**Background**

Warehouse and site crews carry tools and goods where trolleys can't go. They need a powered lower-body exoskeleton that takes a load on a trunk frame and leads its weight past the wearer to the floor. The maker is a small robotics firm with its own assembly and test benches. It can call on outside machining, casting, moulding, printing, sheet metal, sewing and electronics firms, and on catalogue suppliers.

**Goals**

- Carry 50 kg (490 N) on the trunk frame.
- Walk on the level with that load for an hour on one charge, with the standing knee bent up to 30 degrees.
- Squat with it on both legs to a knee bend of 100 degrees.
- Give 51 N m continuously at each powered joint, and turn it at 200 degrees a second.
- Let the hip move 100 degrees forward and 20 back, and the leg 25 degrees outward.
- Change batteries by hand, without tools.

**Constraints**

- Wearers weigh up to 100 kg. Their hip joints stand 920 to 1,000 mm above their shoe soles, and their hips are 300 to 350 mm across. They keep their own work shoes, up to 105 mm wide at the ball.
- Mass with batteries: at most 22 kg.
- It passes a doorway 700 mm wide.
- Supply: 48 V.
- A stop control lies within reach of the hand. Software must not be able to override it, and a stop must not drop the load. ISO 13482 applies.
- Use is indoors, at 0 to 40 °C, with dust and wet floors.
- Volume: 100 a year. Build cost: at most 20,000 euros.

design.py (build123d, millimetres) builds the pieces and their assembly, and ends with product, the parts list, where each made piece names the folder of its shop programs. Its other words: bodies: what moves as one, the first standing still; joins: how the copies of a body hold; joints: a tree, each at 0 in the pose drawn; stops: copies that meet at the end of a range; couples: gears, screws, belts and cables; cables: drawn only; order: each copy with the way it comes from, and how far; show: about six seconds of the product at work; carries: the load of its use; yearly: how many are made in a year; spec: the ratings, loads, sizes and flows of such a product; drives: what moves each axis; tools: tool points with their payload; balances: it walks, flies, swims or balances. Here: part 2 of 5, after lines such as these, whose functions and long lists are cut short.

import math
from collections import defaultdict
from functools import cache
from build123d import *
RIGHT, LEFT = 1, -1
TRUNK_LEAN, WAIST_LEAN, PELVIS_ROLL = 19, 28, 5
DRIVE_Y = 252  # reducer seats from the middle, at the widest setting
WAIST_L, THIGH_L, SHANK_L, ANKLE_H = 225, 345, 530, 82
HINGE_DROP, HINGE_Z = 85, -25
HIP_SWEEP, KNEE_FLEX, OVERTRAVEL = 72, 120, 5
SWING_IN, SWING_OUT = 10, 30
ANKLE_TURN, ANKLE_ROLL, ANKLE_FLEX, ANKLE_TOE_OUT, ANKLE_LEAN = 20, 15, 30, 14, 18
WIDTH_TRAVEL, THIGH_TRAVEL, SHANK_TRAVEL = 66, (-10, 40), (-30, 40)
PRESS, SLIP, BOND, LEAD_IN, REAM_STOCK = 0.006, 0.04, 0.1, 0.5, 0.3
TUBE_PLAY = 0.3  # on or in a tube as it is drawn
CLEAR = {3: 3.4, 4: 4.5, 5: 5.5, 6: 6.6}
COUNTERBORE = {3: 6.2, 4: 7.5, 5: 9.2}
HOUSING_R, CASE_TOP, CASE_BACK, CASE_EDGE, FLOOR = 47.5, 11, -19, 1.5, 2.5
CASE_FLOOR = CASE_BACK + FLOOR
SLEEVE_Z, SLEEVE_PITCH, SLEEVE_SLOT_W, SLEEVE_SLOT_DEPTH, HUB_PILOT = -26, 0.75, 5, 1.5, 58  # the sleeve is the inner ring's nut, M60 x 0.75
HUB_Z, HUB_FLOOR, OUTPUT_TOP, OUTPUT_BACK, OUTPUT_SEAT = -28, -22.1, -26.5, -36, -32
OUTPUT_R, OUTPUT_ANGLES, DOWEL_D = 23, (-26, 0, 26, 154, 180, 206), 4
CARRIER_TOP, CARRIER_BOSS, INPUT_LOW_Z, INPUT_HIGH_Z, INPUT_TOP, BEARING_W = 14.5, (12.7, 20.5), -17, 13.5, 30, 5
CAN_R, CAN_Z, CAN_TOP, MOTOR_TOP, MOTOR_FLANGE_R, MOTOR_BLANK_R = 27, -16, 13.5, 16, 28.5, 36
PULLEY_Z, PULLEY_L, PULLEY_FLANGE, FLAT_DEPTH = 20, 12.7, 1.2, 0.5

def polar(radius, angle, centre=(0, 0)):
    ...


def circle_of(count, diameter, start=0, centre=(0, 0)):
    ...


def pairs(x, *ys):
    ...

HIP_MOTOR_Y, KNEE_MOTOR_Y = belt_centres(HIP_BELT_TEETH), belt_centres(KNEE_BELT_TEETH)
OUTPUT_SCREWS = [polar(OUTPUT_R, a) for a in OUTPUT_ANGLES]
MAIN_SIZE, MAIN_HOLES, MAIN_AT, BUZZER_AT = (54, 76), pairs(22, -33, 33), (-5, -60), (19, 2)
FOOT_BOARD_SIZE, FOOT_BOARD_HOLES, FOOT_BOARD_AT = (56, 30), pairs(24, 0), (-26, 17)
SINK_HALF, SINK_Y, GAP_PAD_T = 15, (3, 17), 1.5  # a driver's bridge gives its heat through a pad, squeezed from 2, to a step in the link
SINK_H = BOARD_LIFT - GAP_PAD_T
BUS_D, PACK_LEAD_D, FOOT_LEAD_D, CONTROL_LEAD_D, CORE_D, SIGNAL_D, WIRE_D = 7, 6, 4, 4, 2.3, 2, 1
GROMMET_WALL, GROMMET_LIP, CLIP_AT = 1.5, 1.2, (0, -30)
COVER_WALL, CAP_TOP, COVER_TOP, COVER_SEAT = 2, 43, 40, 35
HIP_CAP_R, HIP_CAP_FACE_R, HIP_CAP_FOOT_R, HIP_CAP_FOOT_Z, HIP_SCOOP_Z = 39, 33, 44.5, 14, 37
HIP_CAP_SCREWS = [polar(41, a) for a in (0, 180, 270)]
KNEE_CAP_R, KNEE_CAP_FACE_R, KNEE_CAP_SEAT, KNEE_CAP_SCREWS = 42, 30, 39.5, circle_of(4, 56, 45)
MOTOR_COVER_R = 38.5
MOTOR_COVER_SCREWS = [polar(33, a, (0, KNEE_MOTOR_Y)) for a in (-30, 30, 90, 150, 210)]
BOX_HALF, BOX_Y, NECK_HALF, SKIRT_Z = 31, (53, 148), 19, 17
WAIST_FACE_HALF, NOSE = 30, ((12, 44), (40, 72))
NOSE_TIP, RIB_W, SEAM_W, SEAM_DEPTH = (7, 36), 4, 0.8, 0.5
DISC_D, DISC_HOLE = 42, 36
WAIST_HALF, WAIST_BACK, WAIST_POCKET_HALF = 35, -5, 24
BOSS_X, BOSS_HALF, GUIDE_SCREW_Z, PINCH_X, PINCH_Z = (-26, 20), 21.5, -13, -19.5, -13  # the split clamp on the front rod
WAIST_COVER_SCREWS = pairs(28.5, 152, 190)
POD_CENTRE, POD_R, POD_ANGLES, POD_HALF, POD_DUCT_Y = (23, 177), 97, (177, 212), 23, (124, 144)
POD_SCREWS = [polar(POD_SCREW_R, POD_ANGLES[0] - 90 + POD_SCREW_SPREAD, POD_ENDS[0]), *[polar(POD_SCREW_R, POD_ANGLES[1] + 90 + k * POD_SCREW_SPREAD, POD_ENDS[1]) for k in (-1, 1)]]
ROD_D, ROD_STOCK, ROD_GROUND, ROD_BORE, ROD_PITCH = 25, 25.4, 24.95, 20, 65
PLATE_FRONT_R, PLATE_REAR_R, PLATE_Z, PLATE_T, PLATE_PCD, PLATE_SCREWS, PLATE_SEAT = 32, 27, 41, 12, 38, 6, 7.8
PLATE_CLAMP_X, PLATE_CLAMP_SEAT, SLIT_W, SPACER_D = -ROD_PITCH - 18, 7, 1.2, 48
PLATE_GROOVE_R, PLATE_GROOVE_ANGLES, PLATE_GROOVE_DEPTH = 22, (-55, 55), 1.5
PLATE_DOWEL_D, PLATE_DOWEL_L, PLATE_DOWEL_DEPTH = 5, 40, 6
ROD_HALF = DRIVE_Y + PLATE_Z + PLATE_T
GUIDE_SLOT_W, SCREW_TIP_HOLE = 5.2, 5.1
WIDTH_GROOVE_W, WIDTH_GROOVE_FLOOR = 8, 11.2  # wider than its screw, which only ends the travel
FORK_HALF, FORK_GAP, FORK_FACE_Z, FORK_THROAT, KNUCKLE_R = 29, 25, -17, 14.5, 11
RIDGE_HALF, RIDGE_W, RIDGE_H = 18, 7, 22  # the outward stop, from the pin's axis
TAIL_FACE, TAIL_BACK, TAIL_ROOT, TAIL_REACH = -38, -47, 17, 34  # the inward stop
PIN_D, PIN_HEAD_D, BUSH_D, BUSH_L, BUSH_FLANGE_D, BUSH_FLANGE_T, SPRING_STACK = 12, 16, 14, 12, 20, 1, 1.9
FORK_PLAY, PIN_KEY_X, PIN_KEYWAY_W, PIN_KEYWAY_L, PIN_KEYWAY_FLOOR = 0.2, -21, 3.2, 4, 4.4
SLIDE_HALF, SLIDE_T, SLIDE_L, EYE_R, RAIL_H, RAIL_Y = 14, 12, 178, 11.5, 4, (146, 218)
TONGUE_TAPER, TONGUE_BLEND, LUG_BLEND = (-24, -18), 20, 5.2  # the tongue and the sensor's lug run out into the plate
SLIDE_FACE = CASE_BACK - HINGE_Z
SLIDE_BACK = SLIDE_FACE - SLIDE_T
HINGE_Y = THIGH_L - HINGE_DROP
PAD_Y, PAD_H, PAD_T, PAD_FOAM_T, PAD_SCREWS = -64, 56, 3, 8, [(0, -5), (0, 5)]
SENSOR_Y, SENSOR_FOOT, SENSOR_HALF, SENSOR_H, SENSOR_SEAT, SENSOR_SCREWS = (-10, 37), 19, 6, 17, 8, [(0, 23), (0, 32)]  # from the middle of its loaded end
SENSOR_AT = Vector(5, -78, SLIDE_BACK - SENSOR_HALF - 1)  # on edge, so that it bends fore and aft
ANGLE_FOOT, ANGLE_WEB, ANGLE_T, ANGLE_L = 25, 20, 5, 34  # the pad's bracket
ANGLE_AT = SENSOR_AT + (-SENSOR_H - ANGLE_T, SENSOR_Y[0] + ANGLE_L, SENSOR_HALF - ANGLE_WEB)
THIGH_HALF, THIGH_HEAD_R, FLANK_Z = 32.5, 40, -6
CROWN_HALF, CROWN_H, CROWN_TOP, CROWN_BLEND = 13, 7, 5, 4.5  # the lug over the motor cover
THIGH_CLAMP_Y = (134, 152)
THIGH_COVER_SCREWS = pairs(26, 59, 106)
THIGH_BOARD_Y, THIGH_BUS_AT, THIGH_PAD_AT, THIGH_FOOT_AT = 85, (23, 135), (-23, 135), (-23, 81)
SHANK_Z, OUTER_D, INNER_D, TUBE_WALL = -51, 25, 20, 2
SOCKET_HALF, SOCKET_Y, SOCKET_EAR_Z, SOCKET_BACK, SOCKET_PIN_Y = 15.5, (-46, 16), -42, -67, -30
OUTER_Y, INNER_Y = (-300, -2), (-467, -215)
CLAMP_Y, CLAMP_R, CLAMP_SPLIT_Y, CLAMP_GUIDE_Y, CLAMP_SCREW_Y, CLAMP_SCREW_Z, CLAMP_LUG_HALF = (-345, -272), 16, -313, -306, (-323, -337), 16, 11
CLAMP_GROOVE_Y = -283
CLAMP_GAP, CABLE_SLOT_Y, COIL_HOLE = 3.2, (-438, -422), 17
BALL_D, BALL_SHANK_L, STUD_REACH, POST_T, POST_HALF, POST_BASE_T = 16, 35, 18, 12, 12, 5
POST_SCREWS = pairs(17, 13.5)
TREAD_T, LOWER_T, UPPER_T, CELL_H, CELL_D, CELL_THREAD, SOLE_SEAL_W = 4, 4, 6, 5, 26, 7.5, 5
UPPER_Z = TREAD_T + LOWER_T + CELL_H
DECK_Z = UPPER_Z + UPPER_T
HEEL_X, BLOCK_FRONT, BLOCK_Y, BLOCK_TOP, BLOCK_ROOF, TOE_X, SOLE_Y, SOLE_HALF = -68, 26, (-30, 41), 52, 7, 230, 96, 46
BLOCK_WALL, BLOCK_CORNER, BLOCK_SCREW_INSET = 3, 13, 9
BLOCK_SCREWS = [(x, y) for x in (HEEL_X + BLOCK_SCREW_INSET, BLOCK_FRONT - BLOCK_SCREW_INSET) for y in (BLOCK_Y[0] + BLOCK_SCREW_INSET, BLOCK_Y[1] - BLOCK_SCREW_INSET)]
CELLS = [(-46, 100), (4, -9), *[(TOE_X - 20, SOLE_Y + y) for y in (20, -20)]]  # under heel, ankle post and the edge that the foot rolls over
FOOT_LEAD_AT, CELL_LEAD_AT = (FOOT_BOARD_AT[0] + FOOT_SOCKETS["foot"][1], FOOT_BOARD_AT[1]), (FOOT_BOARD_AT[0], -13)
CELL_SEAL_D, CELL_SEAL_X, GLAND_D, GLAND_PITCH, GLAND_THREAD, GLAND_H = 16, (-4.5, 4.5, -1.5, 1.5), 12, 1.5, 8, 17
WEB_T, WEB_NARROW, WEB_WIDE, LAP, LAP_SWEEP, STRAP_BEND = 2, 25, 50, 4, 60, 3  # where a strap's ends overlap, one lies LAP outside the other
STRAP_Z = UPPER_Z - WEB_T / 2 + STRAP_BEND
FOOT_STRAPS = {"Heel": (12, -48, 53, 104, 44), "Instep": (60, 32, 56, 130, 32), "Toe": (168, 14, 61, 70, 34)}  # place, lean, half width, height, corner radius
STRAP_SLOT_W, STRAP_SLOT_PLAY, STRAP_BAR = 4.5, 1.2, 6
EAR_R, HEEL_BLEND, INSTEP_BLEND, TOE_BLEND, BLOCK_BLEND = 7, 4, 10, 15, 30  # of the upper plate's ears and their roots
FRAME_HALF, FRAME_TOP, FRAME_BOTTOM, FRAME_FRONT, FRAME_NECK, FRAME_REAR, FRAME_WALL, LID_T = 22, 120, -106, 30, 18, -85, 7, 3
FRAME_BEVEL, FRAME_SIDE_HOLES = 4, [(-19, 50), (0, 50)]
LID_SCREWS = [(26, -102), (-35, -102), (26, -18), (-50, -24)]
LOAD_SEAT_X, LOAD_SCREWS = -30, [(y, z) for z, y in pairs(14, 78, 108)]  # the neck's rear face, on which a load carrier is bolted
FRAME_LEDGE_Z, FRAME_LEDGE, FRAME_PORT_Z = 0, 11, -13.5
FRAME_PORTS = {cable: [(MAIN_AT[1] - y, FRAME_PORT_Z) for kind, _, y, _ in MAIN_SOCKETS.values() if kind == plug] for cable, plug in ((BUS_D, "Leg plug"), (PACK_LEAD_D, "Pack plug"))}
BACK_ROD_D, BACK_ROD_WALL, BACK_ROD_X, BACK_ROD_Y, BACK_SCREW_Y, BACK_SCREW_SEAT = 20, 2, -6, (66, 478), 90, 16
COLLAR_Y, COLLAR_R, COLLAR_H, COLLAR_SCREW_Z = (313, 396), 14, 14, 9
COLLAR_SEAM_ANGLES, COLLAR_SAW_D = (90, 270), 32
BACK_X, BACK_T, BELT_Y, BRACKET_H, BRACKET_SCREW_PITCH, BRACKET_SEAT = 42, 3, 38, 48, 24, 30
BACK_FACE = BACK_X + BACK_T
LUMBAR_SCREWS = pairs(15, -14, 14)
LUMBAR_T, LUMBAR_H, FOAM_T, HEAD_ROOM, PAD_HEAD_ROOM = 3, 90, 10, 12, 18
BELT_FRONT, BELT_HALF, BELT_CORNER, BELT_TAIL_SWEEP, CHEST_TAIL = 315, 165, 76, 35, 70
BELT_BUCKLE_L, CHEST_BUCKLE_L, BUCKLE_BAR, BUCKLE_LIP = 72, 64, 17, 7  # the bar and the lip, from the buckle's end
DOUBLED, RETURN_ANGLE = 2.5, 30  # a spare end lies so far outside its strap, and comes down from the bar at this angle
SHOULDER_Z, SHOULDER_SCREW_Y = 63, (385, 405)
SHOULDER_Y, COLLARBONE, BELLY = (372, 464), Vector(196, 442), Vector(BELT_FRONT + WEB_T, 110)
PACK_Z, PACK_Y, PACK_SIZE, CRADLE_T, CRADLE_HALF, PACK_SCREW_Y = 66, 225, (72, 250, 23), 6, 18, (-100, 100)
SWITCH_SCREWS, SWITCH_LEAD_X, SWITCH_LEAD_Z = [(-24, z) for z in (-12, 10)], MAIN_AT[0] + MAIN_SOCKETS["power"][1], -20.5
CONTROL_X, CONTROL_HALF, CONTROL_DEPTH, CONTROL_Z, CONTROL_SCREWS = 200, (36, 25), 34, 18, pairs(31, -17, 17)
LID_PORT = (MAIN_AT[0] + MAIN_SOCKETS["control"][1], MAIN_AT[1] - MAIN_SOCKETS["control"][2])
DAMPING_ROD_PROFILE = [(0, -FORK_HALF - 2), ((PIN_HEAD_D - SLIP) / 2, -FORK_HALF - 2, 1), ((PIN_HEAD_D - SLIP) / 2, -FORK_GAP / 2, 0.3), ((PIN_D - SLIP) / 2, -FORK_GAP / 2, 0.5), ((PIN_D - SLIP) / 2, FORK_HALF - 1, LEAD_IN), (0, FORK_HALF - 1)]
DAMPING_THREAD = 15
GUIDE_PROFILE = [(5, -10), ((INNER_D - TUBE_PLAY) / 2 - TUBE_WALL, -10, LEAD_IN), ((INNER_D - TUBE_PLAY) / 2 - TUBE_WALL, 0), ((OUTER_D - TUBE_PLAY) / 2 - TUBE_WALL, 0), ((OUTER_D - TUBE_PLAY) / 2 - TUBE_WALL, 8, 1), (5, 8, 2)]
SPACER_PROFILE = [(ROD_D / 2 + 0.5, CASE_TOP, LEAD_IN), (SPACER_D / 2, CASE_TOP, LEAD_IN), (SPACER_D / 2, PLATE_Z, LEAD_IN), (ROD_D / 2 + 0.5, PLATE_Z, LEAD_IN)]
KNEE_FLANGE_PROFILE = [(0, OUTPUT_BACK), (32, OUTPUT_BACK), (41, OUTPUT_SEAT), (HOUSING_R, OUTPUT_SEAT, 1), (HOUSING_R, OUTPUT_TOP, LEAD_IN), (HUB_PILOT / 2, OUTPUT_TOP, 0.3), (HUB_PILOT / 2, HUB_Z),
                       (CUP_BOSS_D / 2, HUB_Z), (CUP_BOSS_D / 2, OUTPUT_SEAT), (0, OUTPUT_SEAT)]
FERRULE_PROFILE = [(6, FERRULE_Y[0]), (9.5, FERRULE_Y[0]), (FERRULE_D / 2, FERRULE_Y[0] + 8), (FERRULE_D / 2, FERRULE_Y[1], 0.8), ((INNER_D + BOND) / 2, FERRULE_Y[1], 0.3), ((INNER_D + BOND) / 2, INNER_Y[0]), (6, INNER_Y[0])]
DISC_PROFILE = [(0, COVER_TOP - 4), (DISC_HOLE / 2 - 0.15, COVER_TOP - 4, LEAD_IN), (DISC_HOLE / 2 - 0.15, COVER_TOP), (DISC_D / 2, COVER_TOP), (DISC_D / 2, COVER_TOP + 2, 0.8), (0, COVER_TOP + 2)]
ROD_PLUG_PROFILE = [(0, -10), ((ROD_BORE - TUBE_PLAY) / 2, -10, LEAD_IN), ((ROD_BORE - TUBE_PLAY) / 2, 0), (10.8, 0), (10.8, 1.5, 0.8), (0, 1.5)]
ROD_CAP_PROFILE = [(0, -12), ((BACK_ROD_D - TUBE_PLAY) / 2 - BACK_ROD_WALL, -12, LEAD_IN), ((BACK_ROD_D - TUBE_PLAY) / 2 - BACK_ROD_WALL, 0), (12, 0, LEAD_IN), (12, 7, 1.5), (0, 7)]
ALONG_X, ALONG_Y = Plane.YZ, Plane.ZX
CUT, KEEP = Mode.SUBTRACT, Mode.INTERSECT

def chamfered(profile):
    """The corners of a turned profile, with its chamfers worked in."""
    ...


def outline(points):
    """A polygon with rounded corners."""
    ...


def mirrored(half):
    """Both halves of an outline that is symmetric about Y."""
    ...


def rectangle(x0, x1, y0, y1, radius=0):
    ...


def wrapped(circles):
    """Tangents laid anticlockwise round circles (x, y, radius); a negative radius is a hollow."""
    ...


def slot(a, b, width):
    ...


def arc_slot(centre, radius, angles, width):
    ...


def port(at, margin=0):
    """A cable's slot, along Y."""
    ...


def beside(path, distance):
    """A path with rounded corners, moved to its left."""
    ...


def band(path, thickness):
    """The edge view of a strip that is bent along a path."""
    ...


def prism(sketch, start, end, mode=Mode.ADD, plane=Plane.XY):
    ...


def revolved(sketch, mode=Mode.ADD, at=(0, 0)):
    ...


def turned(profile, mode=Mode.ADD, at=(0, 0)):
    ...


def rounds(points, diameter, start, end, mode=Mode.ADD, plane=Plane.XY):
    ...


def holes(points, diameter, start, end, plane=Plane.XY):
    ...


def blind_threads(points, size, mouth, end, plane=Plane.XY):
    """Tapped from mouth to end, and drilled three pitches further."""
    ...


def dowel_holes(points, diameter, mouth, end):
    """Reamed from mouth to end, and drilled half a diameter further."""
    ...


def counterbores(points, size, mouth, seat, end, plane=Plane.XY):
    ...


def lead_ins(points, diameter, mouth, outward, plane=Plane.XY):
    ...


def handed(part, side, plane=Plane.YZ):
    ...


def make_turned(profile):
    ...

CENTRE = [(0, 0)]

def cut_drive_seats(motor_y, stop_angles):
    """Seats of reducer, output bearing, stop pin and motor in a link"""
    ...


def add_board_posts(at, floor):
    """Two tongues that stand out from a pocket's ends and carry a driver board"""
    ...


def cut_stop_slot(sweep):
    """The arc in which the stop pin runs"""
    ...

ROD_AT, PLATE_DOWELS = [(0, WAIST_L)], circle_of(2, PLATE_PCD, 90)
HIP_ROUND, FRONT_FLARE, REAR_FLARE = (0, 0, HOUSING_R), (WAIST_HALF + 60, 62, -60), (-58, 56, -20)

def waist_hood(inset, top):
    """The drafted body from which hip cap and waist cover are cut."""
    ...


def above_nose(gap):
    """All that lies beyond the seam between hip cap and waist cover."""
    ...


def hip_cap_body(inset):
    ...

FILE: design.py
def make_hip_cap():
    with BuildPart() as cap:
        add(hip_cap_body(0))
        turned([(0, CASE_TOP), (HIP_CAP_FOOT_R, CASE_TOP), (HIP_CAP_FOOT_R, HIP_CAP_FOOT_Z, LEAD_IN), (0, HIP_CAP_FOOT_Z)])
        prism(outline([(0, NOSE_TIP[1], 1), *pairs(NOSE_TIP[0], NOSE[0][1])[::-1]]), COVER_SEAT, COVER_TOP)  # the point of the waist cover's nose
        add(hip_cap_body(COVER_WALL), mode=CUT)
        prism(above_nose(0.5), 0, 2 * CAP_TOP, CUT)
        counterbores(HIP_CAP_SCREWS, 3, CAP_TOP, HIP_CAP_FOOT_Z, CASE_TOP)
    return cap.part


def add_insert_bosses(points, top):
    """Bosses for M3 heat-set inserts, screwed from the wearer's side"""
    rounds(points, 8, CASE_TOP, top)
    holes(points, 4, CASE_TOP, CASE_TOP + 6)


def add_screw_columns(points, foot, seat, top):
    rounds(points, 6.4, foot, seat)
    rounds(points, 9, seat - COVER_WALL, top)


def make_waist_cover():
    with BuildPart() as cover:
        add(waist_hood(0, COVER_TOP))
        add(waist_hood(COVER_WALL, COVER_TOP), mode=CUT)
        prism(above_nose(0), 0, CAP_TOP, KEEP)
        prism(above_nose(0) - above_nose(-2.5) & rectangle(-29.5, 29.5, 0, HIP_MOTOR_Y), HIP_SCOOP_Z - COVER_WALL, COVER_TOP - 1)
        add_insert_bosses(WAIST_COVER_SCREWS, CASE_TOP + 7.5)
        holes([(0, HIP_MOTOR_Y)], DISC_HOLE, COVER_SEAT, COVER_TOP)
        holes(ROD_AT, SPACER_D + 0.8, COVER_SEAT, COVER_TOP)
    return cover.part


def make_pulley_disc():
    return make_turned(DISC_PROFILE)


def pod_body(inset):
    with BuildPart(mode=Mode.PRIVATE) as body:
        prism(arc_slot(POD_CENTRE, POD_R, POD_ANGLES, 2 * (POD_HALF - inset)), CASE_TOP, COVER_TOP - inset)
        chamfer(body.edges().group_by(Axis.Z)[-1], 3 - inset / 2)
    return body.part


@cache
def pod_cover():
    with BuildPart() as cover:
        add_screw_columns(POD_SCREWS, CASE_TOP, COVER_SEAT, COVER_TOP - 1)
        add(pod_body(0), mode=KEEP)
        with BuildPart():
            add(pod_body(0))
            prism(rectangle(-50, CASE_EDGE - WAIST_HALF - 0.3, POD_DUCT_Y[0] - 2, POD_DUCT_Y[1] + 2), CASE_TOP, CASE_TOP + COVER_WALL)
            add(pod_body(COVER_WALL), mode=CUT)
        counterbores(POD_SCREWS, 3, COVER_TOP, COVER_SEAT, CASE_TOP)
    return cover.part


def make_right_pod_cover():
    return handed(pod_cover(), RIGHT)


def make_left_pod_cover():
    return handed(pod_cover(), LEFT)


def make_plate_spacer():
    with BuildPart() as spacer:
        turned(SPACER_PROFILE)
        holes(circle_of(PLATE_SCREWS, PLATE_PCD), CLEAR[4], CASE_TOP, PLATE_Z)
        holes(PLATE_DOWELS, PLATE_DOWEL_D, CASE_TOP, PLATE_Z)
    return spacer.part


def make_end_plate():
    """Clamps the rear cross rod as the waist link clamps the front one; the two share the hip's torque."""
    rods = [(0, 0), (-ROD_PITCH, 0)]
    with BuildPart() as plate:
        prism(wrapped([(0, 0, PLATE_FRONT_R), (-ROD_PITCH, 0, PLATE_REAR_R)]), 0, PLATE_T)
        chamfer(plate.edges().group_by(Axis.Z)[-1], 1)
        holes(rods, ROD_D, 0, PLATE_T)
        lead_ins(rods, ROD_D, 0, -1)
        lead_ins(rods, ROD_D, PLATE_T, 1)
        prism(arc_slot(rods[1], PLATE_GROOVE_R, PLATE_GROOVE_ANGLES, 3), PLATE_T - PLATE_GROOVE_DEPTH, PLATE_T, CUT)
        holes([polar(PLATE_GROOVE_R, a, rods[1]) for a in PLATE_GROOVE_ANGLES], 5.5, PLATE_T - PLATE_GROOVE_DEPTH, PLATE_T)
        counterbores(circle_of(PLATE_SCREWS, PLATE_PCD), 4, PLATE_T, PLATE_SEAT, 0)
        dowel_holes(PLATE_DOWELS, PLATE_DOWEL_D, 0, PLATE_DOWEL_DEPTH)
        screw = [(PLATE_T / 2, PLATE_CLAMP_X)]
        counterbores(screw, 5, PLATE_REAR_R, PLATE_CLAMP_SEAT, 0, ALONG_Y)
        holes(screw, 5, 0, -PLATE_REAR_R, ALONG_Y)
        prism(rectangle(-ROD_PITCH - PLATE_REAR_R, -ROD_PITCH, -SLIT_W / 2, SLIT_W / 2), 0, PLATE_T, CUT)
    return plate.part


# ---------------------------------------------------------------- side hinge and thigh

def make_hip_fork():
    knuckle, cheeks = [(-HINGE_DROP, HINGE_Z)], (-FORK_GAP / 2 - FORK_PLAY, FORK_GAP / 2)
    throat, tip = FORK_THROAT - HINGE_DROP, -KNUCKLE_R - HINGE_DROP
    with BuildPart() as fork:
        prism(wrapped([HIP_ROUND, (-FORK_HALF - 20, -50, -20), (1 - FORK_HALF, -65, 1), (FORK_HALF - 1, -65, 1), (FORK_HALF + 20, -50, -20)]), OUTPUT_BACK, OUTPUT_TOP)
        prism(rectangle(-FORK_HALF, FORK_HALF, -HINGE_DROP, -50), OUTPUT_BACK, FORK_FACE_Z)
        rounds(knuckle, 2 * KNUCKLE_R, -FORK_HALF, FORK_HALF, plane=ALONG_X)
        fillet(fork.edges().filter_by(Axis.X).filter_by_position(Axis.Z, FORK_FACE_Z - 0.1, FORK_FACE_Z + 0.1).sort_by(Axis.Y)[0], 8.5)
        # The tail bridges both cheeks on the wearer's side
        prism(rectangle(-FORK_HALF, FORK_HALF, tip, TAIL_ROOT - HINGE_DROP), TAIL_BACK, HINGE_Z)
        prism(outline(mirrored([(SLIDE_HALF, -TAIL_REACH - HINGE_DROP, 3), (SLIDE_HALF, tip, 10.5), (FORK_HALF, tip), (FORK_HALF, -HINGE_DROP)])), TAIL_BACK, TAIL_FACE)
        chamfer(fork.edges().group_by(Axis.Z)[0], CASE_EDGE)
        prism(outline([(throat - 4.1, HINGE_Z), (throat - 4.1, FORK_FACE_Z), (throat, FORK_FACE_Z, 4.05), (throat, HINGE_Z + RIDGE_H), (throat + RIDGE_W, HINGE_Z + RIDGE_H), (throat + RIDGE_W, HINGE_Z)]),
              -RIDGE_HALF, RIDGE_HALF, plane=ALONG_X)
        prism(rectangle(*cheeks, -2 * HINGE_DROP, throat, 4.2), TAIL_FACE, 0, CUT)
        prism(outline(mirrored([(14, throat + RIDGE_W, 4.5), (19, -52, 4.5)])), FORK_FACE_Z - 4, FORK_FACE_Z, CUT)
        holes(knuckle, PIN_HEAD_D, -FORK_HALF, 0, ALONG_X)
        holes(knuckle, PIN_D, 0, FORK_HALF, ALONG_X)
        lead_ins(knuckle, PIN_HEAD_D, -FORK_HALF, -1, ALONG_X)
        holes([(PIN_KEY_X, -HINGE_DROP)], 3, OUTPUT_BACK, HINGE_Z)  # the screw that keys the damping rod
        holes([(PIN_KEY_X, -HINGE_DROP)], COUNTERBORE[3], TAIL_BACK, OUTPUT_BACK)
        # Output face
        holes(CENTRE, HUB_PILOT, HUB_Z, OUTPUT_TOP)
        holes(CENTRE, 30, OUTPUT_BACK, HUB_Z)
        counterbores(OUTPUT_SCREWS, 5, OUTPUT_BACK, OUTPUT_SEAT, HUB_Z)
        holes([(0, OUTPUT_R)], DOWEL_D, OUTPUT_BACK, HUB_Z)
        cut_stop_slot(HIP_SWEEP + OVERTRAVEL)
    return fork.part


def make_thigh_slide():
    def stop_face(swing, *corners):
        """Corners that lie on the fork's ridge or tail at that swing."""
        return [tuple(Vector(p).rotate(Axis.Z, swing))[:2] for p in corners]

    outer = stop_face(SWING_OUT, (FORK_THROAT, RIDGE_H), (FORK_THROAT, RIDGE_H - 6))
    inner = stop_face(-SWING_IN, *[(y - TAIL_REACH, TAIL_FACE - HINGE_Z) for y in (8, 0)])
    tongue, half, lug = FORK_GAP / 2 - BUSH_FLANGE_T, SLIDE_HALF - 0.05, (SENSOR_AT.Y + SENSOR_FOOT, SENSOR_AT.Y + SENSOR_Y[1])
    with BuildPart() as slide:
        prism(outline([*outer, (EYE_R - 0.5, 0), (0, 0.5 - EYE_R), *inner, (lug[1], SLIDE_BACK), (lug[1], SLIDE_FACE), (-12, SLIDE_FACE, 6.5), (-6, outer[0][1], 3)]), -tongue, tongue, plane=ALONG_X)
        rounds(CENTRE, 2 * EYE_R, -tongue, tongue, plane=ALONG_X)
        fillet(slide.edges().filter_by(Axis.X).filter_by(lambda e: abs(math.hypot(e.center().Y, e.center().Z) - EYE_R) < 0.01 and abs(e.center().Z) > 1), 6.5)
        prism(outline(mirrored([(half, -SLIDE_L, 6), (half, TONGUE_TAPER[0]), (tongue, TONGUE_TAPER[1], TONGUE_BLEND), (tongue, 0)])), SLIDE_BACK, SLIDE_FACE)
        holes(CENTRE, BUSH_D, -tongue, tongue, ALONG_X)
        for side in (-1, 1):
            lead_ins(CENTRE, BUSH_D, side * tongue, side, ALONG_X)
        play = (CLEAR[6] - 6) / 2
        prism(slot((0, THIGH_CLAMP_Y[0] - HINGE_Y - THIGH_TRAVEL[1] + play), (0, THIGH_CLAMP_Y[1] - HINGE_Y - THIGH_TRAVEL[0] - play), CLEAR[6]), SLIDE_BACK, SLIDE_FACE, CUT)
        # The pad sensor's lug
        foot, run_out, top = lug[0] - LUG_BLEND, inner[0][0], SENSOR_AT.Z - SENSOR_HALF
        prism(outline([(foot, 0), (foot, SLIDE_BACK), (lug[0], SLIDE_BACK, LUG_BLEND), (lug[0], top), (lug[1], top), (lug[1], inner[1][1], LUG_BLEND), inner[1], (run_out, SLIDE_BACK), (run_out, 0)]),
              SENSOR_AT.X, half, plane=ALONG_X)
        holes([(SENSOR_AT.Y + y, SENSOR_AT.Z) for _, y in SENSOR_SCREWS], 4, SENSOR_AT.X, half, ALONG_X)
    return slide.part


def make_damping_rod():
    """The hinge pin, hardened and ground: disc springs draw its shoulder against the bushes, and their friction damps the swing."""
    with BuildPart() as rod:
        turned(DAMPING_ROD_PROFILE)
        blind_threads(CENTRE, 8, FORK_HALF - 1, FORK_HALF - 1 - DAMPING_THREAD)
        prism(slot((PIN_KEY_X - PIN_KEYWAY_L / 2, 0), (PIN_KEY_X + PIN_KEYWAY_L / 2, 0), PIN_KEYWAY_W), -PIN_KEYWAY_FLOOR, -PIN_HEAD_D, CUT, ALONG_Y)  # it slides but can't turn
    return rod.part


def make_thigh_case():
    def sides(head, *right):
        return wrapped([HIP_ROUND, *right, (0, KNEE_MOTOR_Y, head), *[(-x, y, r) for x, y, r in right[::-1]]])

    with BuildPart() as case:
        prism(sides(THIGH_HEAD_R, (THIGH_HALF + 8.5, 40, -8.5), (THIGH_HALF + 12, KNEE_MOTOR_Y - 29, -12)), FLANK_Z, CASE_TOP)
        chamfer(case.edges().group_by(Axis.Z)[-1], CASE_EDGE)
        prism(sides(THIGH_HALF, (THIGH_HALF + 60, 98, -60)), CASE_BACK, FLANK_Z)
        with BuildSketch(Plane.XY.offset(FLANK_Z)) as crown, Locations((0, KNEE_MOTOR_Y)):
            Circle(THIGH_HEAD_R)
            RectangleRounded(2 * CROWN_HALF, THIGH_HEAD_R + CROWN_H, 3, align=(Align.CENTER, Align.MIN))
            fillet(crown.vertices().filter_by(lambda v: abs(abs(v.X) - CROWN_HALF) < 0.01).group_by(Axis.Y)[0], CROWN_BLEND)
        extrude(amount=CROWN_TOP - FLANK_Z)
        for x in (-SLIDE_HALF - RAIL_H, SLIDE_HALF):  # guides of the slide
            prism(rectangle(x, x + RAIL_H, *RAIL_Y, 1.5), CASE_BACK - RAIL_H, CASE_BACK)
        # Driver pocket and the ways of the motor's leads
        prism(outline(mirrored([(20, THIGH_BOARD_Y - 39, 7), (20, 63, 3), (30, 68, 6.5), (30, 95, 6.5), (21.5, 102, 3), (21.5, 110, 3), (30, 117, 6.5), (30, 146, 6.5), (10, 146, 6.5),
                                (10, THIGH_BOARD_Y + 39)])), CASE_FLOOR, CASE_TOP, CUT)
        for x in (-13, 13):
            prism(slot((x, 135), (x, 176), 12.5), FLANK_Z, CASE_TOP, CUT)
        add_board_posts(Pos(0, THIGH_BOARD_Y), CASE_FLOOR)
        prism(Pos(0, THIGH_BOARD_Y) * rectangle(-SINK_HALF, SINK_HALF, *SINK_Y, 1), CASE_FLOOR, CASE_FLOOR + SINK_H)
        cut_drive_seats(KNEE_MOTOR_Y, [-KNEE_FLEX / 2, KNEE_FLEX / 2])
        blind_threads([(0, y) for y in THIGH_CLAMP_Y], 6, CASE_BACK, CASE_BACK + 15)
        for at in (THIGH_BUS_AT, THIGH_PAD_AT, THIGH_FOOT_AT):
            prism(port(at), CASE_BACK, CASE_FLOOR, CUT)
        blind_threads(MOTOR_COVER_SCREWS, 3, CASE_TOP, CASE_TOP - 8)
        counterbores(THIGH_COVER_SCREWS, 3, CASE_BACK, CASE_BACK + 4, CASE_TOP)
    return case.part


def knee_dome(inset):
    top, radius = CAP_TOP - inset, KNEE_CAP_R - inset
    return outline([(0, CASE_TOP), (radius, CASE_TOP), (radius, top - 7 + inset / 2, 12 - inset), (KNEE_CAP_FACE_R - inset / 4, top), (0, top)])


def motor_drum(inset):
    return outline(chamfered([(0, CASE_TOP), (MOTOR_COVER_R - inset, CASE_TOP), (MOTOR_COVER_R - inset, COVER_TOP - inset, 4.5 - inset / 2), (0, COVER_TOP - inset)]))


def cut_belt_window(start, end):
    prism(rectangle(COVER_WALL - NECK_HALF, NECK_HALF - COVER_WALL, start, end), CASE_TOP, PULLEY_Z + PULLEY_L + 0.5, CUT)


def make_knee_cap():
    with BuildPart() as cap:
        revolved(knee_dome(0))
        revolved(knee_dome(COVER_WALL), CUT)
        revolved(rectangle(KNEE_CAP_FACE_R - SEAM_W, KNEE_CAP_FACE_R + SEAM_W, CAP_TOP - SEAM_DEPTH, CAP_TOP), CUT)  # the step round its face
        add_screw_columns(KNEE_CAP_SCREWS, CARRIER_TOP, KNEE_CAP_SEAT, CAP_TOP - 1.5)
        counterbores(KNEE_CAP_SCREWS, 3, CAP_TOP, KNEE_CAP_SEAT, CARRIER_TOP)
        cut_belt_window(KNEE_CAP_FACE_R, HOUSING_R)
    return cap.part


def make_motor_cover():
    at = (0, KNEE_MOTOR_Y)
    with BuildPart() as cover:
        rounds([at], 2 * THIGH_HEAD_R, CASE_TOP, COVER_TOP)
        revolved(motor_drum(COVER_WALL), CUT, at)
        add_screw_columns(MOTOR_COVER_SCREWS, CASE_TOP, COVER_SEAT, COVER_TOP)
        for x, y in MOTOR_COVER_SCREWS:  # ribs tie the columns to the wall
            prism(slot((x, y), (1.12 * x, KNEE_MOTOR_Y + 1.12 * (y - KNEE_MOTOR_Y)), 4), CASE_TOP, COVER_SEAT)
        revolved(motor_drum(0), KEEP, at)
        counterbores(MOTOR_COVER_SCREWS, 3, COVER_TOP, COVER_SEAT, CASE_TOP)
        cut_belt_window(KNEE_MOTOR_Y - THIGH_HEAD_R, KNEE_MOTOR_Y - CAN_R)
    return cover.part

def thigh_hood(inset):
    """The driver's box with a neck for the belt at each end."""
    low, high, top = BOX_Y[0] + inset, BOX_Y[1] - inset, CAP_TOP - inset
    with BuildPart(mode=Mode.PRIVATE) as hood:
        prism(outline(chamfered([(low, CASE_TOP), (high, CASE_TOP), (high, top - 7), (BOX_Y[1] - 20, top), (low, top, 4)])), -BOX_HALF, BOX_HALF, plane=ALONG_X)
        prism(outline(chamfered([(CASE_TOP, inset - BOX_HALF), (top, inset - BOX_HALF, 5), (top, BOX_HALF - inset, 5), (CASE_TOP, BOX_HALF - inset)])), 0, KNEE_MOTOR_Y, KEEP, ALONG_Y)
        prism(rectangle(inset - NECK_HALF, NECK_HALF - inset, 20, BOX_Y[0] + 10), CASE_TOP, CAP_TOP - 2.5 - 3 * inset)
        prism(rectangle(inset - NECK_HALF, NECK_HALF - inset, BOX_Y[1] - 10, 170), CASE_TOP, COVER_SEAT + 0.5 - inset)
    return hood.part


def make_thigh_cover():
    with BuildPart() as cover:
        add(thigh_hood(0))
        prism(rectangle(-NECK_HALF - 5, NECK_HALF + 5, 30, 165), CASE_TOP, SKIRT_Z)
        prism(outline([(150, COVER_SEAT), (157, COVER_SEAT), (152, COVER_SEAT + 3.5), (150, COVER_SEAT + 3.5)]), -14, 14, plane=ALONG_X)  # ridge on the upper neck
        add(thigh_hood(COVER_WALL), mode=CUT)
        prism(outline([(20, 36), (36, 36), (44, CAP_TOP - 2), (20, CAP_TOP - 2)]), RIB_W - NECK_HALF, NECK_HALF - RIB_W, CUT, ALONG_X)  # scoop between the lower neck's ribs
        for x in (-NECK_HALF, NECK_HALF - RIB_W):  # the ribs run on over the knee cap's dome
            prism(outline([(25, COVER_TOP), (BOX_Y[0], COVER_TOP), (33, CAP_TOP + 1.8), (25, CAP_TOP + 1.8)]), x, x + RIB_W, plane=ALONG_X)
        prism(slot((-19, 138), (19, 138), 2.5), CAP_TOP - 4.3, CAP_TOP, CUT)  # groove across the slope
        revolved(knee_dome(-0.4), CUT)
        rounds([(0, KNEE_MOTOR_Y)], 2 * MOTOR_COVER_R + 0.8, CASE_TOP, CAP_TOP, CUT)
        add_insert_bosses(THIGH_COVER_SCREWS, CASE_TOP + 9)
    return cover.part


PAD_PATH = [(-33, -10), (-16, 0, 24), (16, 0, 24), (33, -10)]


def bent_strip(path, thickness, width, points=(), diameter=0):
    """A strip bent about Z, with holes along Y through its middle."""
    with BuildPart() as strip:
        prism(band(path, thickness), -width / 2, width / 2)
        if points:
            holes([(z, x) for x, z in points], diameter, -20, 20, ALONG_Y)
    return strip.part


# Holes in the pad's bracket: (z, x) in its foot, (y, z) in its web
ANGLE_PAD_HOLES = [(ANGLE_AT.Y - PAD_Y - y, -ANGLE_AT.X) for _, y in PAD_SCREWS]
ANGLE_SENSOR_HOLES = [(ANGLE_WEB - SENSOR_HALF, ANGLE_AT.Y - SENSOR_AT.Y - y) for _, y in PAD_SCREWS]


def make_pad_bracket():
    """Hands the thigh's fore-and-aft push from the pad to the sensor's free end"""
    with BuildPart() as bracket:
        prism(outline([(0, 0), (ANGLE_FOOT, 0), (ANGLE_FOOT, ANGLE_T), (ANGLE_T, ANGLE_T), (ANGLE_T, ANGLE_WEB), (0, ANGLE_WEB)]), 0, ANGLE_L)
        holes(ANGLE_PAD_HOLES, 4, 0, ANGLE_T, ALONG_Y)
        holes(ANGLE_SENSOR_HOLES, CLEAR[4], 0, ANGLE_T, ALONG_X)
    return bracket.part


def make_pad_shell():
    return bent_strip(PAD_PATH, PAD_T, PAD_H, PAD_SCREWS, CLEAR[4])


PAD_FOAM_PATH = beside(PAD_PATH, -(PAD_T + PAD_FOAM_T) / 2)


def make_pad_foam():
    return bent_strip(PAD_FOAM_PATH, PAD_FOAM_T, PAD_H, CENTRE, PAD_HEAD_ROOM)


# ---------------------------------------------------------------- shank; tubes and clamp lie along their own Z

def make_knee_flange():
    with BuildPart() as flange:
        turned(KNEE_FLANGE_PROFILE)
        holes(OUTPUT_SCREWS, CLEAR[5], OUTPUT_BACK, HUB_Z)
        holes([(0, OUTPUT_R)], DOWEL_D, OUTPUT_BACK, HUB_Z)
        cut_stop_slot(KNEE_FLEX / 2)  # it ends where the wearer's knee is straight
    return flange.part


def make_shank_socket():
    axis = [(SHANK_Z, 0)]
    with BuildPart() as socket:
        prism(outline(mirrored([(SOCKET_HALF, SOCKET_Y[0]), (SOCKET_HALF, SOCKET_Y[1], 10)])), SOCKET_BACK, OUTPUT_BACK)
        chamfer(socket.edges().group_by(Axis.Z)[0], 2)
        prism(rectangle(-29, 29, -SOCKET_Y[1], SOCKET_Y[1], 8), SOCKET_EAR_Z, OUTPUT_BACK)
        fillet(socket.edges().filter_by(Axis.Z).filter_by(lambda e: abs(abs(e.center().X) - SOCKET_HALF) < 0.01 and abs(e.center().Y + SOCKET_Y[1]) < 0.01), 5.2)
        holes(OUTPUT_SCREWS, CLEAR[5], SOCKET_EAR_Z, OUTPUT_BACK)
        holes(axis, OUTER_D + TUBE_PLAY, SOCKET_Y[0], OUTER_Y[1], ALONG_Y)
        lead_ins(axis, OUTER_D + TUBE_PLAY, SOCKET_Y[0], -1, ALONG_Y)
        holes(axis, COIL_HOLE, OUTER_Y[1], SOCKET_Y[1], ALONG_Y)  # the foot lead draws out here, with its coil and plug
        holes([(0, SOCKET_PIN_Y)], DOWEL_D, SOCKET_BACK, SHANK_Z)
    return socket.part


def make_outer_tube():
    with BuildPart() as tube:
        revolved(rectangle(OUTER_D / 2 - TUBE_WALL, OUTER_D / 2, *OUTER_Y))
        holes([(SOCKET_PIN_Y, 0)], DOWEL_D + BOND, 0, OUTER_D, ALONG_Y)
    return tube.part


def guide_slot(start, end, width=GUIDE_SLOT_W):
    """A slot along a tube for an M5 screw's tip, which stops at both its ends."""
    play = (width - 5) / 2
    return slot((start + play, 0), (end - play, 0), width)


def cable_slot(margin):
    return slot((CABLE_SLOT_Y[0], 0), (CABLE_SLOT_Y[1], 0), FOOT_LEAD_D + 2 * margin)


def make_inner_tube():
    with BuildPart() as tube:
        revolved(rectangle(INNER_D / 2 - TUBE_WALL, INNER_D / 2, *INNER_Y))
        prism(guide_slot(CLAMP_GUIDE_Y + SHANK_TRAVEL[0], CLAMP_GUIDE_Y + SHANK_TRAVEL[1]), 0, INNER_D, CUT, ALONG_Y)
        prism(cable_slot(GROMMET_WALL), 0, INNER_D, CUT, ALONG_Y)
    return tube.part


def make_tube_guide():
    return make_turned(GUIDE_PROFILE)


def make_shank_clamp():
    screws = [(-CLAMP_SCREW_Z, y) for y in CLAMP_SCREW_Y]
    with BuildPart() as clamp:
        rounds(CENTRE, 2 * CLAMP_R, *CLAMP_Y)
        chamfer(clamp.edges().sort_by(Axis.Z)[-1], 1.5)
        revolved(rectangle(CLAMP_R - SEAM_DEPTH, CLAMP_R, CLAMP_GROOVE_Y - SLIT_W / 2, CLAMP_GROOVE_Y + SLIT_W / 2), CUT)
        prism(wrapped([(0, 0, CLAMP_R), (-CLAMP_LUG_HALF - 6.5, -14.5, -6.5), (3 - CLAMP_LUG_HALF, -20, 3), (CLAMP_LUG_HALF - 3, -20, 3), (CLAMP_LUG_HALF + 6.5, -14.5, -6.5)]), CLAMP_Y[0], CLAMP_SPLIT_Y - SLIT_W)
        holes(CENTRE, OUTER_D + TUBE_PLAY, OUTER_Y[0], CLAMP_Y[1])
        holes(CENTRE, INNER_D + BOND, *CLAMP_Y)
        lead_ins(CENTRE, OUTER_D + TUBE_PLAY, CLAMP_Y[1], 1)
        counterbores(screws, 5, CLAMP_R, 6, 0, ALONG_X)
        holes(screws, 5, 0, -CLAMP_R, ALONG_X)
        holes([(CLAMP_GUIDE_Y, 0)], 5, 0, CLAMP_R, ALONG_Y)
        prism(rectangle(-CLAMP_GAP / 2, CLAMP_GAP / 2, -30, 0), CLAMP_Y[0], CLAMP_SPLIT_Y, CUT)
        prism(rectangle(-20, 20, -30, -4), CLAMP_SPLIT_Y - SLIT_W, CLAMP_SPLIT_Y, CUT)
    return clamp.part


def make_ankle_ferrule():
    return make_turned(FERRULE_PROFILE)


# ---------------------------------------------------------------- foot

def make_ankle_post():
    foot = BLOCK_TOP + POST_BASE_T
    with BuildPart() as post:
        prism(outline([(p[1], p[0], *p[2:]) for p in mirrored([(15.5, BLOCK_TOP), (15.5, foot), (POST_HALF, foot, 3), (POST_HALF, ANKLE_H + POST_HALF, POST_HALF - 0.5)])]), STUD_REACH, STUD_REACH + POST_T, plane=ALONG_Y)
        prism(rectangle(-23, 23, 7, STUD_REACH + POST_T, 7), BLOCK_TOP, foot)
        holes([(ANKLE_H, 0)], 12, STUD_REACH, STUD_REACH + POST_T, ALONG_Y)
        holes(POST_SCREWS, CLEAR[5], BLOCK_TOP, foot)
    return post.part


@cache
def heel_block():
    with BuildPart() as block:
        prism(rectangle(HEEL_X, BLOCK_FRONT, *BLOCK_Y, 6), DECK_Z, BLOCK_TOP)
        chamfer(block.edges().group_by(Axis.Z)[-1], 4)
        for x, y in ((BLOCK_CORNER, BLOCK_WALL), (BLOCK_WALL, BLOCK_CORNER)):  # room of the foot board
            prism(rectangle(HEEL_X + x, BLOCK_FRONT - x, BLOCK_Y[0] + y, BLOCK_Y[1] - y, 6.5), DECK_Z, BLOCK_TOP - BLOCK_ROOF, CUT)
        blind_threads(BLOCK_SCREWS, 4, DECK_Z, DECK_Z + 12)
        holes([tuple(Vector(p).rotate(Axis.Z, ANKLE_TOE_OUT))[:2] for p in POST_SCREWS], 5, BLOCK_TOP - BLOCK_ROOF, BLOCK_TOP)
        holes([FOOT_LEAD_AT], GLAND_D, BLOCK_TOP - BLOCK_ROOF, BLOCK_TOP)
    return block.part


def make_right_heel_block():
    return handed(heel_block(), RIGHT, Plane.XZ)


def make_left_heel_block():
    return handed(heel_block(), LEFT, Plane.XZ)


SOLE_OUTLINE = [(HEEL_X, BLOCK_Y[0], 6), (BLOCK_FRONT, BLOCK_Y[0], 6), (BLOCK_FRONT, SOLE_Y - SOLE_HALF, 10), (TOE_X, SOLE_Y - SOLE_HALF, 30), (TOE_X, SOLE_Y + SOLE_HALF, 30), (HEEL_X, SOLE_Y + SOLE_HALF, 45)]
SOLE_WINDOWS = [(-54, -18, -14, 50), *[(x, x + 60, SOLE_Y - 28, SOLE_Y + 28) for x in (-20, 52, 124)]]  # closed by the tread


def make_tread():
    with BuildPart() as tread:
        prism(outline(SOLE_OUTLINE), 0, TREAD_T)
        holes(CELLS, HEAD_ROOM, 0, TREAD_T)
    return tread.part


def make_lower_plate():
    with BuildPart() as plate:
        prism(outline(SOLE_OUTLINE), 0, LOWER_T)
        for window in SOLE_WINDOWS:
            prism(rectangle(*window, 12), 0, LOWER_T, CUT)
        holes(CELLS, CLEAR[5], 0, LOWER_T)
    return plate.part


FOOT_BOARD_SCREWS = [(FOOT_BOARD_AT[0] + x, FOOT_BOARD_AT[1] + y) for x, y in FOOT_BOARD_HOLES]


def strap_slot(name):
    """Where a leaning strap passes the upper plate: from and to along the foot, and from and to beside the sole's middle."""
    x, lean, half, *_ = FOOT_STRAPS[name]
    ends = sorted((x, x + (DECK_Z - STRAP_Z) * math.tan(math.radians(lean))))
    reach = strap_run_width(name) / 2 + STRAP_SLOT_PLAY
    return ends[0] - reach, ends[1] + reach, half - STRAP_BEND, half - STRAP_BEND + STRAP_SLOT_W


def strap_ear(rear, front, side, rear_blend, front_blend):
    """The corners of an ear round the straps' slots, from heel to toe."""
    x0, x1, root, tip = rear[0] - STRAP_BAR, front[1] + STRAP_BAR, SOLE_Y + side * SOLE_HALF, SOLE_Y + side * (front[3] + STRAP_BAR)
    return [(x0, root, rear_blend), (x0, tip, EAR_R), (x1, tip, EAR_R), (x1, root, front_blend)]


@cache
def upper_plate():
    """It bends at every step, so its inside corners and its slots' ends are round."""
    heel, instep, toe = slots = [strap_slot(name) for name in FOOT_STRAPS]
    outer, inner = (strap_ear(heel, instep, side, HEEL_BLEND, INSTEP_BLEND) + strap_ear(toe, toe, side, TOE_BLEND, INSTEP_BLEND) for side in (-1, 1))
    with BuildPart() as plate:
        prism(outline([*SOLE_OUTLINE[:2], (BLOCK_FRONT, outer[1][1], BLOCK_BLEND), *outer[2:], *SOLE_OUTLINE[3:5], *inner[::-1], SOLE_OUTLINE[5]]), UPPER_Z, DECK_Z)
        for x0, x1, *across in slots:
            for y in (SOLE_Y + side * sum(across) / 2 for side in (-1, 1)):
                prism(slot((x0 + STRAP_SLOT_W / 2, y), (x1 - STRAP_SLOT_W / 2, y), STRAP_SLOT_W), UPPER_Z, DECK_Z, CUT)
        holes(CELLS, 12, UPPER_Z, DECK_Z)  # M12 x 1 for the load cells
        holes(FOOT_BOARD_SCREWS, 3, UPPER_Z, DECK_Z)
        holes(BLOCK_SCREWS, CLEAR[4], UPPER_Z, DECK_Z)
        holes([CELL_LEAD_AT], CELL_SEAL_D, UPPER_Z, DECK_Z)
    return plate.part


def make_right_upper_plate():
    return handed(upper_plate(), RIGHT, Plane.XZ)


def make_left_upper_plate():
    return handed(upper_plate(), LEFT, Plane.XZ)


def strap_run_width(name):
    return WEB_NARROW / math.cos(math.radians(FOOT_STRAPS[name][1]))


def strap_plane(name):
    return ALONG_X.rotated((0, FOOT_STRAPS[name][1], 0))


def strap_arch(name, lift, leg=0, below=0):
    """A path over the shoe, lift outside the strap's inner end. It comes up from the plate on the side leg; its other ends are free."""
    _, _, half, height, radius = FOOT_STRAPS[name]
    sides = []
    for side, centre in ((-1, radius - half), (1, half - radius - LAP)):
        sweep, straight = (90, height - radius + below) if side == leg else (LAP_SWEEP, WEB_T)
        tangent = (radius + lift) * math.tan(math.radians(sweep / 2))
        corner = (centre + side * tangent, height + lift)
        sides.append([(*corner, radius + lift), polar(side * (tangent + straight), -side * sweep, corner)])
    return sides[0][::-1] + sides[1]


def foot_strap(name):
    """It runs under the upper plate and up through both slots, and its ends overlap on the shoe. Its origin lies between the slots."""
    half, run = FOOT_STRAPS[name][2], strap_run_width(name)
    with BuildPart() as strap:
        for lift, leg in ((0, -1), (LAP, 1)):
            prism(band(strap_arch(name, lift, leg, WEB_NARROW), WEB_T), -WEB_NARROW / 2, WEB_NARROW / 2, plane=strap_plane(name))
        split(bisect_by=Plane.XY)
        prism(band(mirrored([(half, 0), (half, -STRAP_BEND, STRAP_BEND)]), WEB_T), -run / 2, run / 2, plane=ALONG_X)
    return strap.part


def make_heel_strap():
    return foot_strap("Heel")


def make_instep_strap():
    return foot_strap("Instep")


def make_toe_strap():
    return foot_strap("Toe")


# ---------------------------------------------------------------- trunk

CROSS_RODS = [(0, 0), (-ROD_PITCH, 0)]
BRACKET_SCREWS = [(BELT_Y + side * BRACKET_SCREW_PITCH / 2, 0) for side in (-1, 1)]
MAIN_SCREWS = [(MAIN_AT[0] + x, MAIN_AT[1] + y) for x, y in MAIN_HOLES]
FRAME_KEEL = [(-59, -48, 26), (-40, FRAME_BOTTOM, 4), (FRAME_FRONT, FRAME_BOTTOM, 4)]


def make_central_frame():
    with BuildPart() as frame:
        prism(outline([*FRAME_KEEL, (FRAME_FRONT, 7, 2), (FRAME_NECK, 11, 8.5), (FRAME_NECK, FRAME_TOP, 3), (LOAD_SEAT_X, FRAME_TOP, 5), (LOAD_SEAT_X, 56, 30), (FRAME_REAR, 16, 20), (FRAME_REAR, -14, 12), (-58, -21, 8.5)]), -FRAME_HALF, FRAME_HALF)
        chamfer(frame.edges().group_by(Axis.Z)[-1], 1)
        for side in SIDES:  # bevels along the neck's top
            prism(outline([(FRAME_TOP, side * FRAME_HALF), (FRAME_TOP - FRAME_BEVEL, side * FRAME_HALF), (FRAME_TOP, side * (FRAME_HALF - FRAME_BEVEL))]), FRAME_REAR, FRAME_FRONT, CUT, ALONG_X)
        holes(FRAME_SIDE_HOLES, CLEAR[3], FRAME_HALF, FRAME_HALF - 3)
        holes(CROSS_RODS, ROD_D, -FRAME_HALF, FRAME_HALF)
        lead_ins(CROSS_RODS, ROD_D, FRAME_HALF, 1)
        # Room of the main board, with a ledge in each corner, and two pockets that save weight
        x0, x1, y0, y1 = -33, FRAME_FRONT - FRAME_WALL, FRAME_BOTTOM + FRAME_WALL, -21
        prism(rectangle(x0, x1, y0, y1, 7), -FRAME_HALF, FRAME_LEDGE_Z, CUT)
        for pocket in (rectangle(x0 + FRAME_LEDGE, x1 - FRAME_LEDGE, y0, y1, 7), rectangle(x0, x1, y0 + FRAME_LEDGE, y1 - FRAME_LEDGE, 7),
                       outline([(-46, -14, 7), (-19, -14, 7), (-19, 52, 7), (-46, 34, 7)]), rectangle(-15, 3, 19, 60, 7)):
            prism(pocket, -FRAME_HALF, FRAME_HALF - 3, CUT)
        blind_threads(MAIN_SCREWS, 3, FRAME_LEDGE_Z, FRAME_LEDGE_Z + 7)
        holes([(0, BACK_ROD_X)], BACK_ROD_D + TUBE_PLAY, BACK_ROD_Y[0], FRAME_TOP, ALONG_Y)
        lead_ins([(0, BACK_ROD_X)], BACK_ROD_D + TUBE_PLAY, FRAME_TOP, 1, ALONG_Y)
        holes([(BACK_ROD_X, BACK_SCREW_Y)], COUNTERBORE[5], FRAME_HALF, BACK_SCREW_SEAT)
        holes([(BACK_ROD_X, BACK_SCREW_Y)], 5, BACK_SCREW_SEAT, 0)
        # Screws and cable ports
        holes(CENTRE, 5, 0, FRAME_FRONT, ALONG_X)
        holes(CENTRE, 5, FRAME_REAR, -ROD_PITCH, ALONG_X)
        blind_threads(BRACKET_SCREWS, 5, FRAME_NECK, FRAME_NECK - 10, ALONG_X)
        blind_threads(LOAD_SCREWS, 6, LOAD_SEAT_X, LOAD_SEAT_X + 12, ALONG_X)
        blind_threads(LID_SCREWS, 3, -FRAME_HALF, 7 - FRAME_HALF)
        for cable, ports in FRAME_PORTS.items():  # open toward the lid, so that a plugged lead lifts out
            half = cable / 2 + GROMMET_WALL
            for y, z in ports:
                prism(rectangle(x1, FRAME_FRONT, y - half, y + half), -FRAME_HALF, z + half, CUT)
        blind_threads([(z, x) for x, z in SWITCH_SCREWS], 4, FRAME_BOTTOM, FRAME_BOTTOM + FRAME_WALL, ALONG_Y)
        prism(rectangle(SWITCH_LEAD_X - 3.5, SWITCH_LEAD_X + 3.5, FRAME_BOTTOM, y0), -FRAME_HALF, SWITCH_LEAD_Z + SIGNAL_D, CUT)
    return frame.part


def make_frame_lid():
    with BuildPart() as lid:
        prism(outline([*FRAME_KEEL, (FRAME_FRONT, -13.5, 3), (-58, -15, 4)]), 0, LID_T)
        holes(LID_SCREWS, CLEAR[3], 0, LID_T)
        prism(Pos(*LID_PORT) * Rot(0, 0, 90) * port((0, 0)), 0, LID_T, CUT)
        holes([(MAIN_AT[0] + BUZZER_AT[0], MAIN_AT[1] - BUZZER_AT[1])], CLEAR[3], 0, LID_T)  # over the buzzer
    return lid.part


def add_cross_rod():
    revolved(rectangle(ROD_BORE / 2, ROD_GROUND / 2, -ROD_HALF, ROD_HALF))


def make_front_rod():
    """Its Y lies along the waist links."""
    screw = DRIVE_Y + GUIDE_SCREW_Z
    with BuildPart() as rod:
        add_cross_rod()
        holes(CENTRE, SCREW_TIP_HOLE, 0, ROD_D, ALONG_X.rotated((0, 0, -TRUNK_LEAN - WAIST_LEAN)))
        for span in ((screw - WIDTH_TRAVEL, screw), (-screw, WIDTH_TRAVEL - screw)):
            prism(guide_slot(*span, WIDTH_GROOVE_W), WIDTH_GROOVE_FLOOR, ROD_D, CUT, ALONG_Y)
    return rod.part


def make_rear_rod():
    with BuildPart() as rod:
        add_cross_rod()
        holes(CENTRE, SCREW_TIP_HOLE, 0, -ROD_D, ALONG_X)
    return rod.part


def make_rod_plug():
    return make_turned(ROD_PLUG_PROFILE)


def make_back_rod():
    """Quenched and tempered tube. Both hips at their peak bend it with 146 N m at the socket: 315 MPa against a yield of 750, and 170 at their rated torque."""
    with BuildPart() as rod:
        revolved(rectangle(BACK_ROD_D / 2 - BACK_ROD_WALL, BACK_ROD_D / 2, *BACK_ROD_Y))
        holes([(BACK_SCREW_Y, 0)], SCREW_TIP_HOLE, 0, -BACK_ROD_D, ALONG_Y)
    return rod.part


def make_rod_cap():
    return make_turned(ROD_CAP_PROFILE)


def make_rod_collar():
    reach = BACK_X - BACK_ROD_X
    with BuildPart() as collar:
        prism(wrapped([(0, 0, COLLAR_R), (20, -13, -7), (reach - 11, -12, 2), (reach - 2, -12, 2), (reach - 2, 12, 2), (reach - 11, 12, 2), (20, 13, -7)]), -COLLAR_H / 2, COLLAR_H / 2)
        prism(arc_slot((0, 0), COLLAR_R - SEAM_DEPTH + COLLAR_SAW_D / 2, COLLAR_SEAM_ANGLES, COLLAR_SAW_D), -SLIT_W / 2, SLIT_W / 2, CUT)
        holes(CENTRE, BACK_ROD_D + TUBE_PLAY, -COLLAR_H / 2, COLLAR_H / 2)
        lead_ins(CENTRE, BACK_ROD_D + TUBE_PLAY, -COLLAR_H / 2, -1)
        holes(CENTRE, 4, 0, -COLLAR_R, ALONG_X)
        blind_threads(pairs(COLLAR_SCREW_Z, 0), 4, reach, reach - 8.5, ALONG_X)
    return collar.part


def make_lumbar_bracket():
    with BuildPart() as bracket:
        prism(rectangle(BELT_Y - BRACKET_H / 2, BELT_Y + BRACKET_H / 2, -FRAME_HALF, FRAME_HALF, 5), BACK_X - 11, BACK_X, plane=ALONG_X)
        prism(slot(*BRACKET_SCREWS, 16), FRAME_NECK, BACK_X - 11, plane=ALONG_X)
        counterbores(BRACKET_SCREWS, 5, BACK_X, BRACKET_SEAT, FRAME_NECK, ALONG_X)
        holes([(BELT_Y + y, z) for z, y in LUMBAR_SCREWS], 4, BACK_X - 11, BACK_X, ALONG_X)
    return bracket.part


COLLAR_SCREWS = pairs(COLLAR_SCREW_Z, *COLLAR_Y)
PACK_SCREWS = pairs(PACK_Z, *(PACK_Y + y for y in PACK_SCREW_Y))
SHOULDER_SCREWS = pairs(SHOULDER_Z, *SHOULDER_SCREW_Y)


def make_back_plate():
    with BuildPart() as plate:
        prism(outline(mirrored([(36, 10, 12), (40, 72, 20), (102, 96, 20), (102, 350, 60), (90, 418, 14)])), 0, BACK_T)
        for x0, x1, y0, y1 in ((-24, 24, 95, 290), (-88, -42, 145, 305), (42, 88, 145, 305)):
            prism(rectangle(x0, x1, y0, y1, 14), 0, BACK_T, CUT)
        holes(COLLAR_SCREWS + PACK_SCREWS + SHOULDER_SCREWS + [(x, BELT_Y + y) for x, y in LUMBAR_SCREWS], CLEAR[4], 0, BACK_T)
    return plate.part


def make_back_foam():
    with BuildPart() as foam:
        prism(rectangle(-98, 98, 108, 350, 25), 0, FOAM_T)
        holes(PACK_SCREWS, HEAD_ROOM, 0, FOAM_T)
        prism(slot(*COLLAR_SCREWS[:2], HEAD_ROOM), 0, FOAM_T, CUT)
    return foam.part


def doubled_back(buckle, y):
    """A strap that runs along y goes round the bar of a buckle so long and lies back on itself; from its spare end inward."""
    x, rise = buckle / 2 - BUCKLE_BAR - STRAP_BEND, STRAP_BEND * (1 + math.tan(math.radians(45 + RETURN_ANGLE / 2)))
    return [(x + (rise - DOUBLED) / math.tan(math.radians(RETURN_ANGLE)), y + DOUBLED, STRAP_BEND), (x, y + rise, STRAP_BEND), (x, y, STRAP_BEND)]


def belt_tail(y):
    """The belt's spare end follows it round the front corner."""
    radius = BELT_CORNER + DOUBLED
    tangent = radius * math.tan(math.radians(BELT_TAIL_SWEEP / 2))
    corner = (BELT_HALF - BELT_CORNER + tangent, y + DOUBLED)
    return [polar(tangent + LAP, -BELT_TAIL_SWEEP, corner), (*corner, radius), *doubled_back(BELT_BUCKLE_L, y)]


# Paths round the waist: X across, Y forward from the back plate's face
LUMBAR_PATH = [(-122, 42), (-74, WEB_T + LUMBAR_T / 2, 95), (74, WEB_T + LUMBAR_T / 2, 95), (122, 42)]
LUMBAR_FOAM_PATH = beside(LUMBAR_PATH, (LUMBAR_T + FOAM_T) / 2)
BELT_PATH = mirrored([*belt_tail(BELT_FRONT - BACK_FACE), (BELT_HALF, BELT_FRONT - BACK_FACE, BELT_CORNER), (BELT_HALF, WEB_T / 2, 115)])
BELT_CONTROL_HOLES = [(CONTROL_X - BACK_FACE + x, y) for x, y in CONTROL_SCREWS]
CHEST_PATH = [(CHEST_TAIL, WEB_T / 2 + DOUBLED), *doubled_back(CHEST_BUCKLE_L, WEB_T / 2), (SHOULDER_Z + WEB_WIDE / 2, WEB_T / 2)]


def make_lumbar_plate():
    return bent_strip(LUMBAR_PATH, LUMBAR_T, LUMBAR_H, LUMBAR_SCREWS, CLEAR[4])


def make_lumbar_foam():
    return bent_strip(LUMBAR_FOAM_PATH, FOAM_T, LUMBAR_H, LUMBAR_SCREWS, HEAD_ROOM)


def make_waist_belt():
    """Drawn 1030 round. Both ends are pulled through the buckle and the front straps' sliders, from 1130 down to 770."""
    with BuildPart() as belt:
        add(bent_strip(BELT_PATH, WEB_T, WEB_WIDE, LUMBAR_SCREWS, CLEAR[4]))
        holes(BELT_CONTROL_HOLES, CLEAR[3], BELT_HALF - WEB_T, BELT_HALF + WEB_T, ALONG_X)
    return belt.part


def front_run(distance, lift=0):
    """A point so far down the shoulder straps' front run, and lift outside it."""
    down = (BELLY - COLLARBONE).normalized()
    return tuple(COLLARBONE + down * distance + Vector(-down.Y, down.X) * lift)[:2]
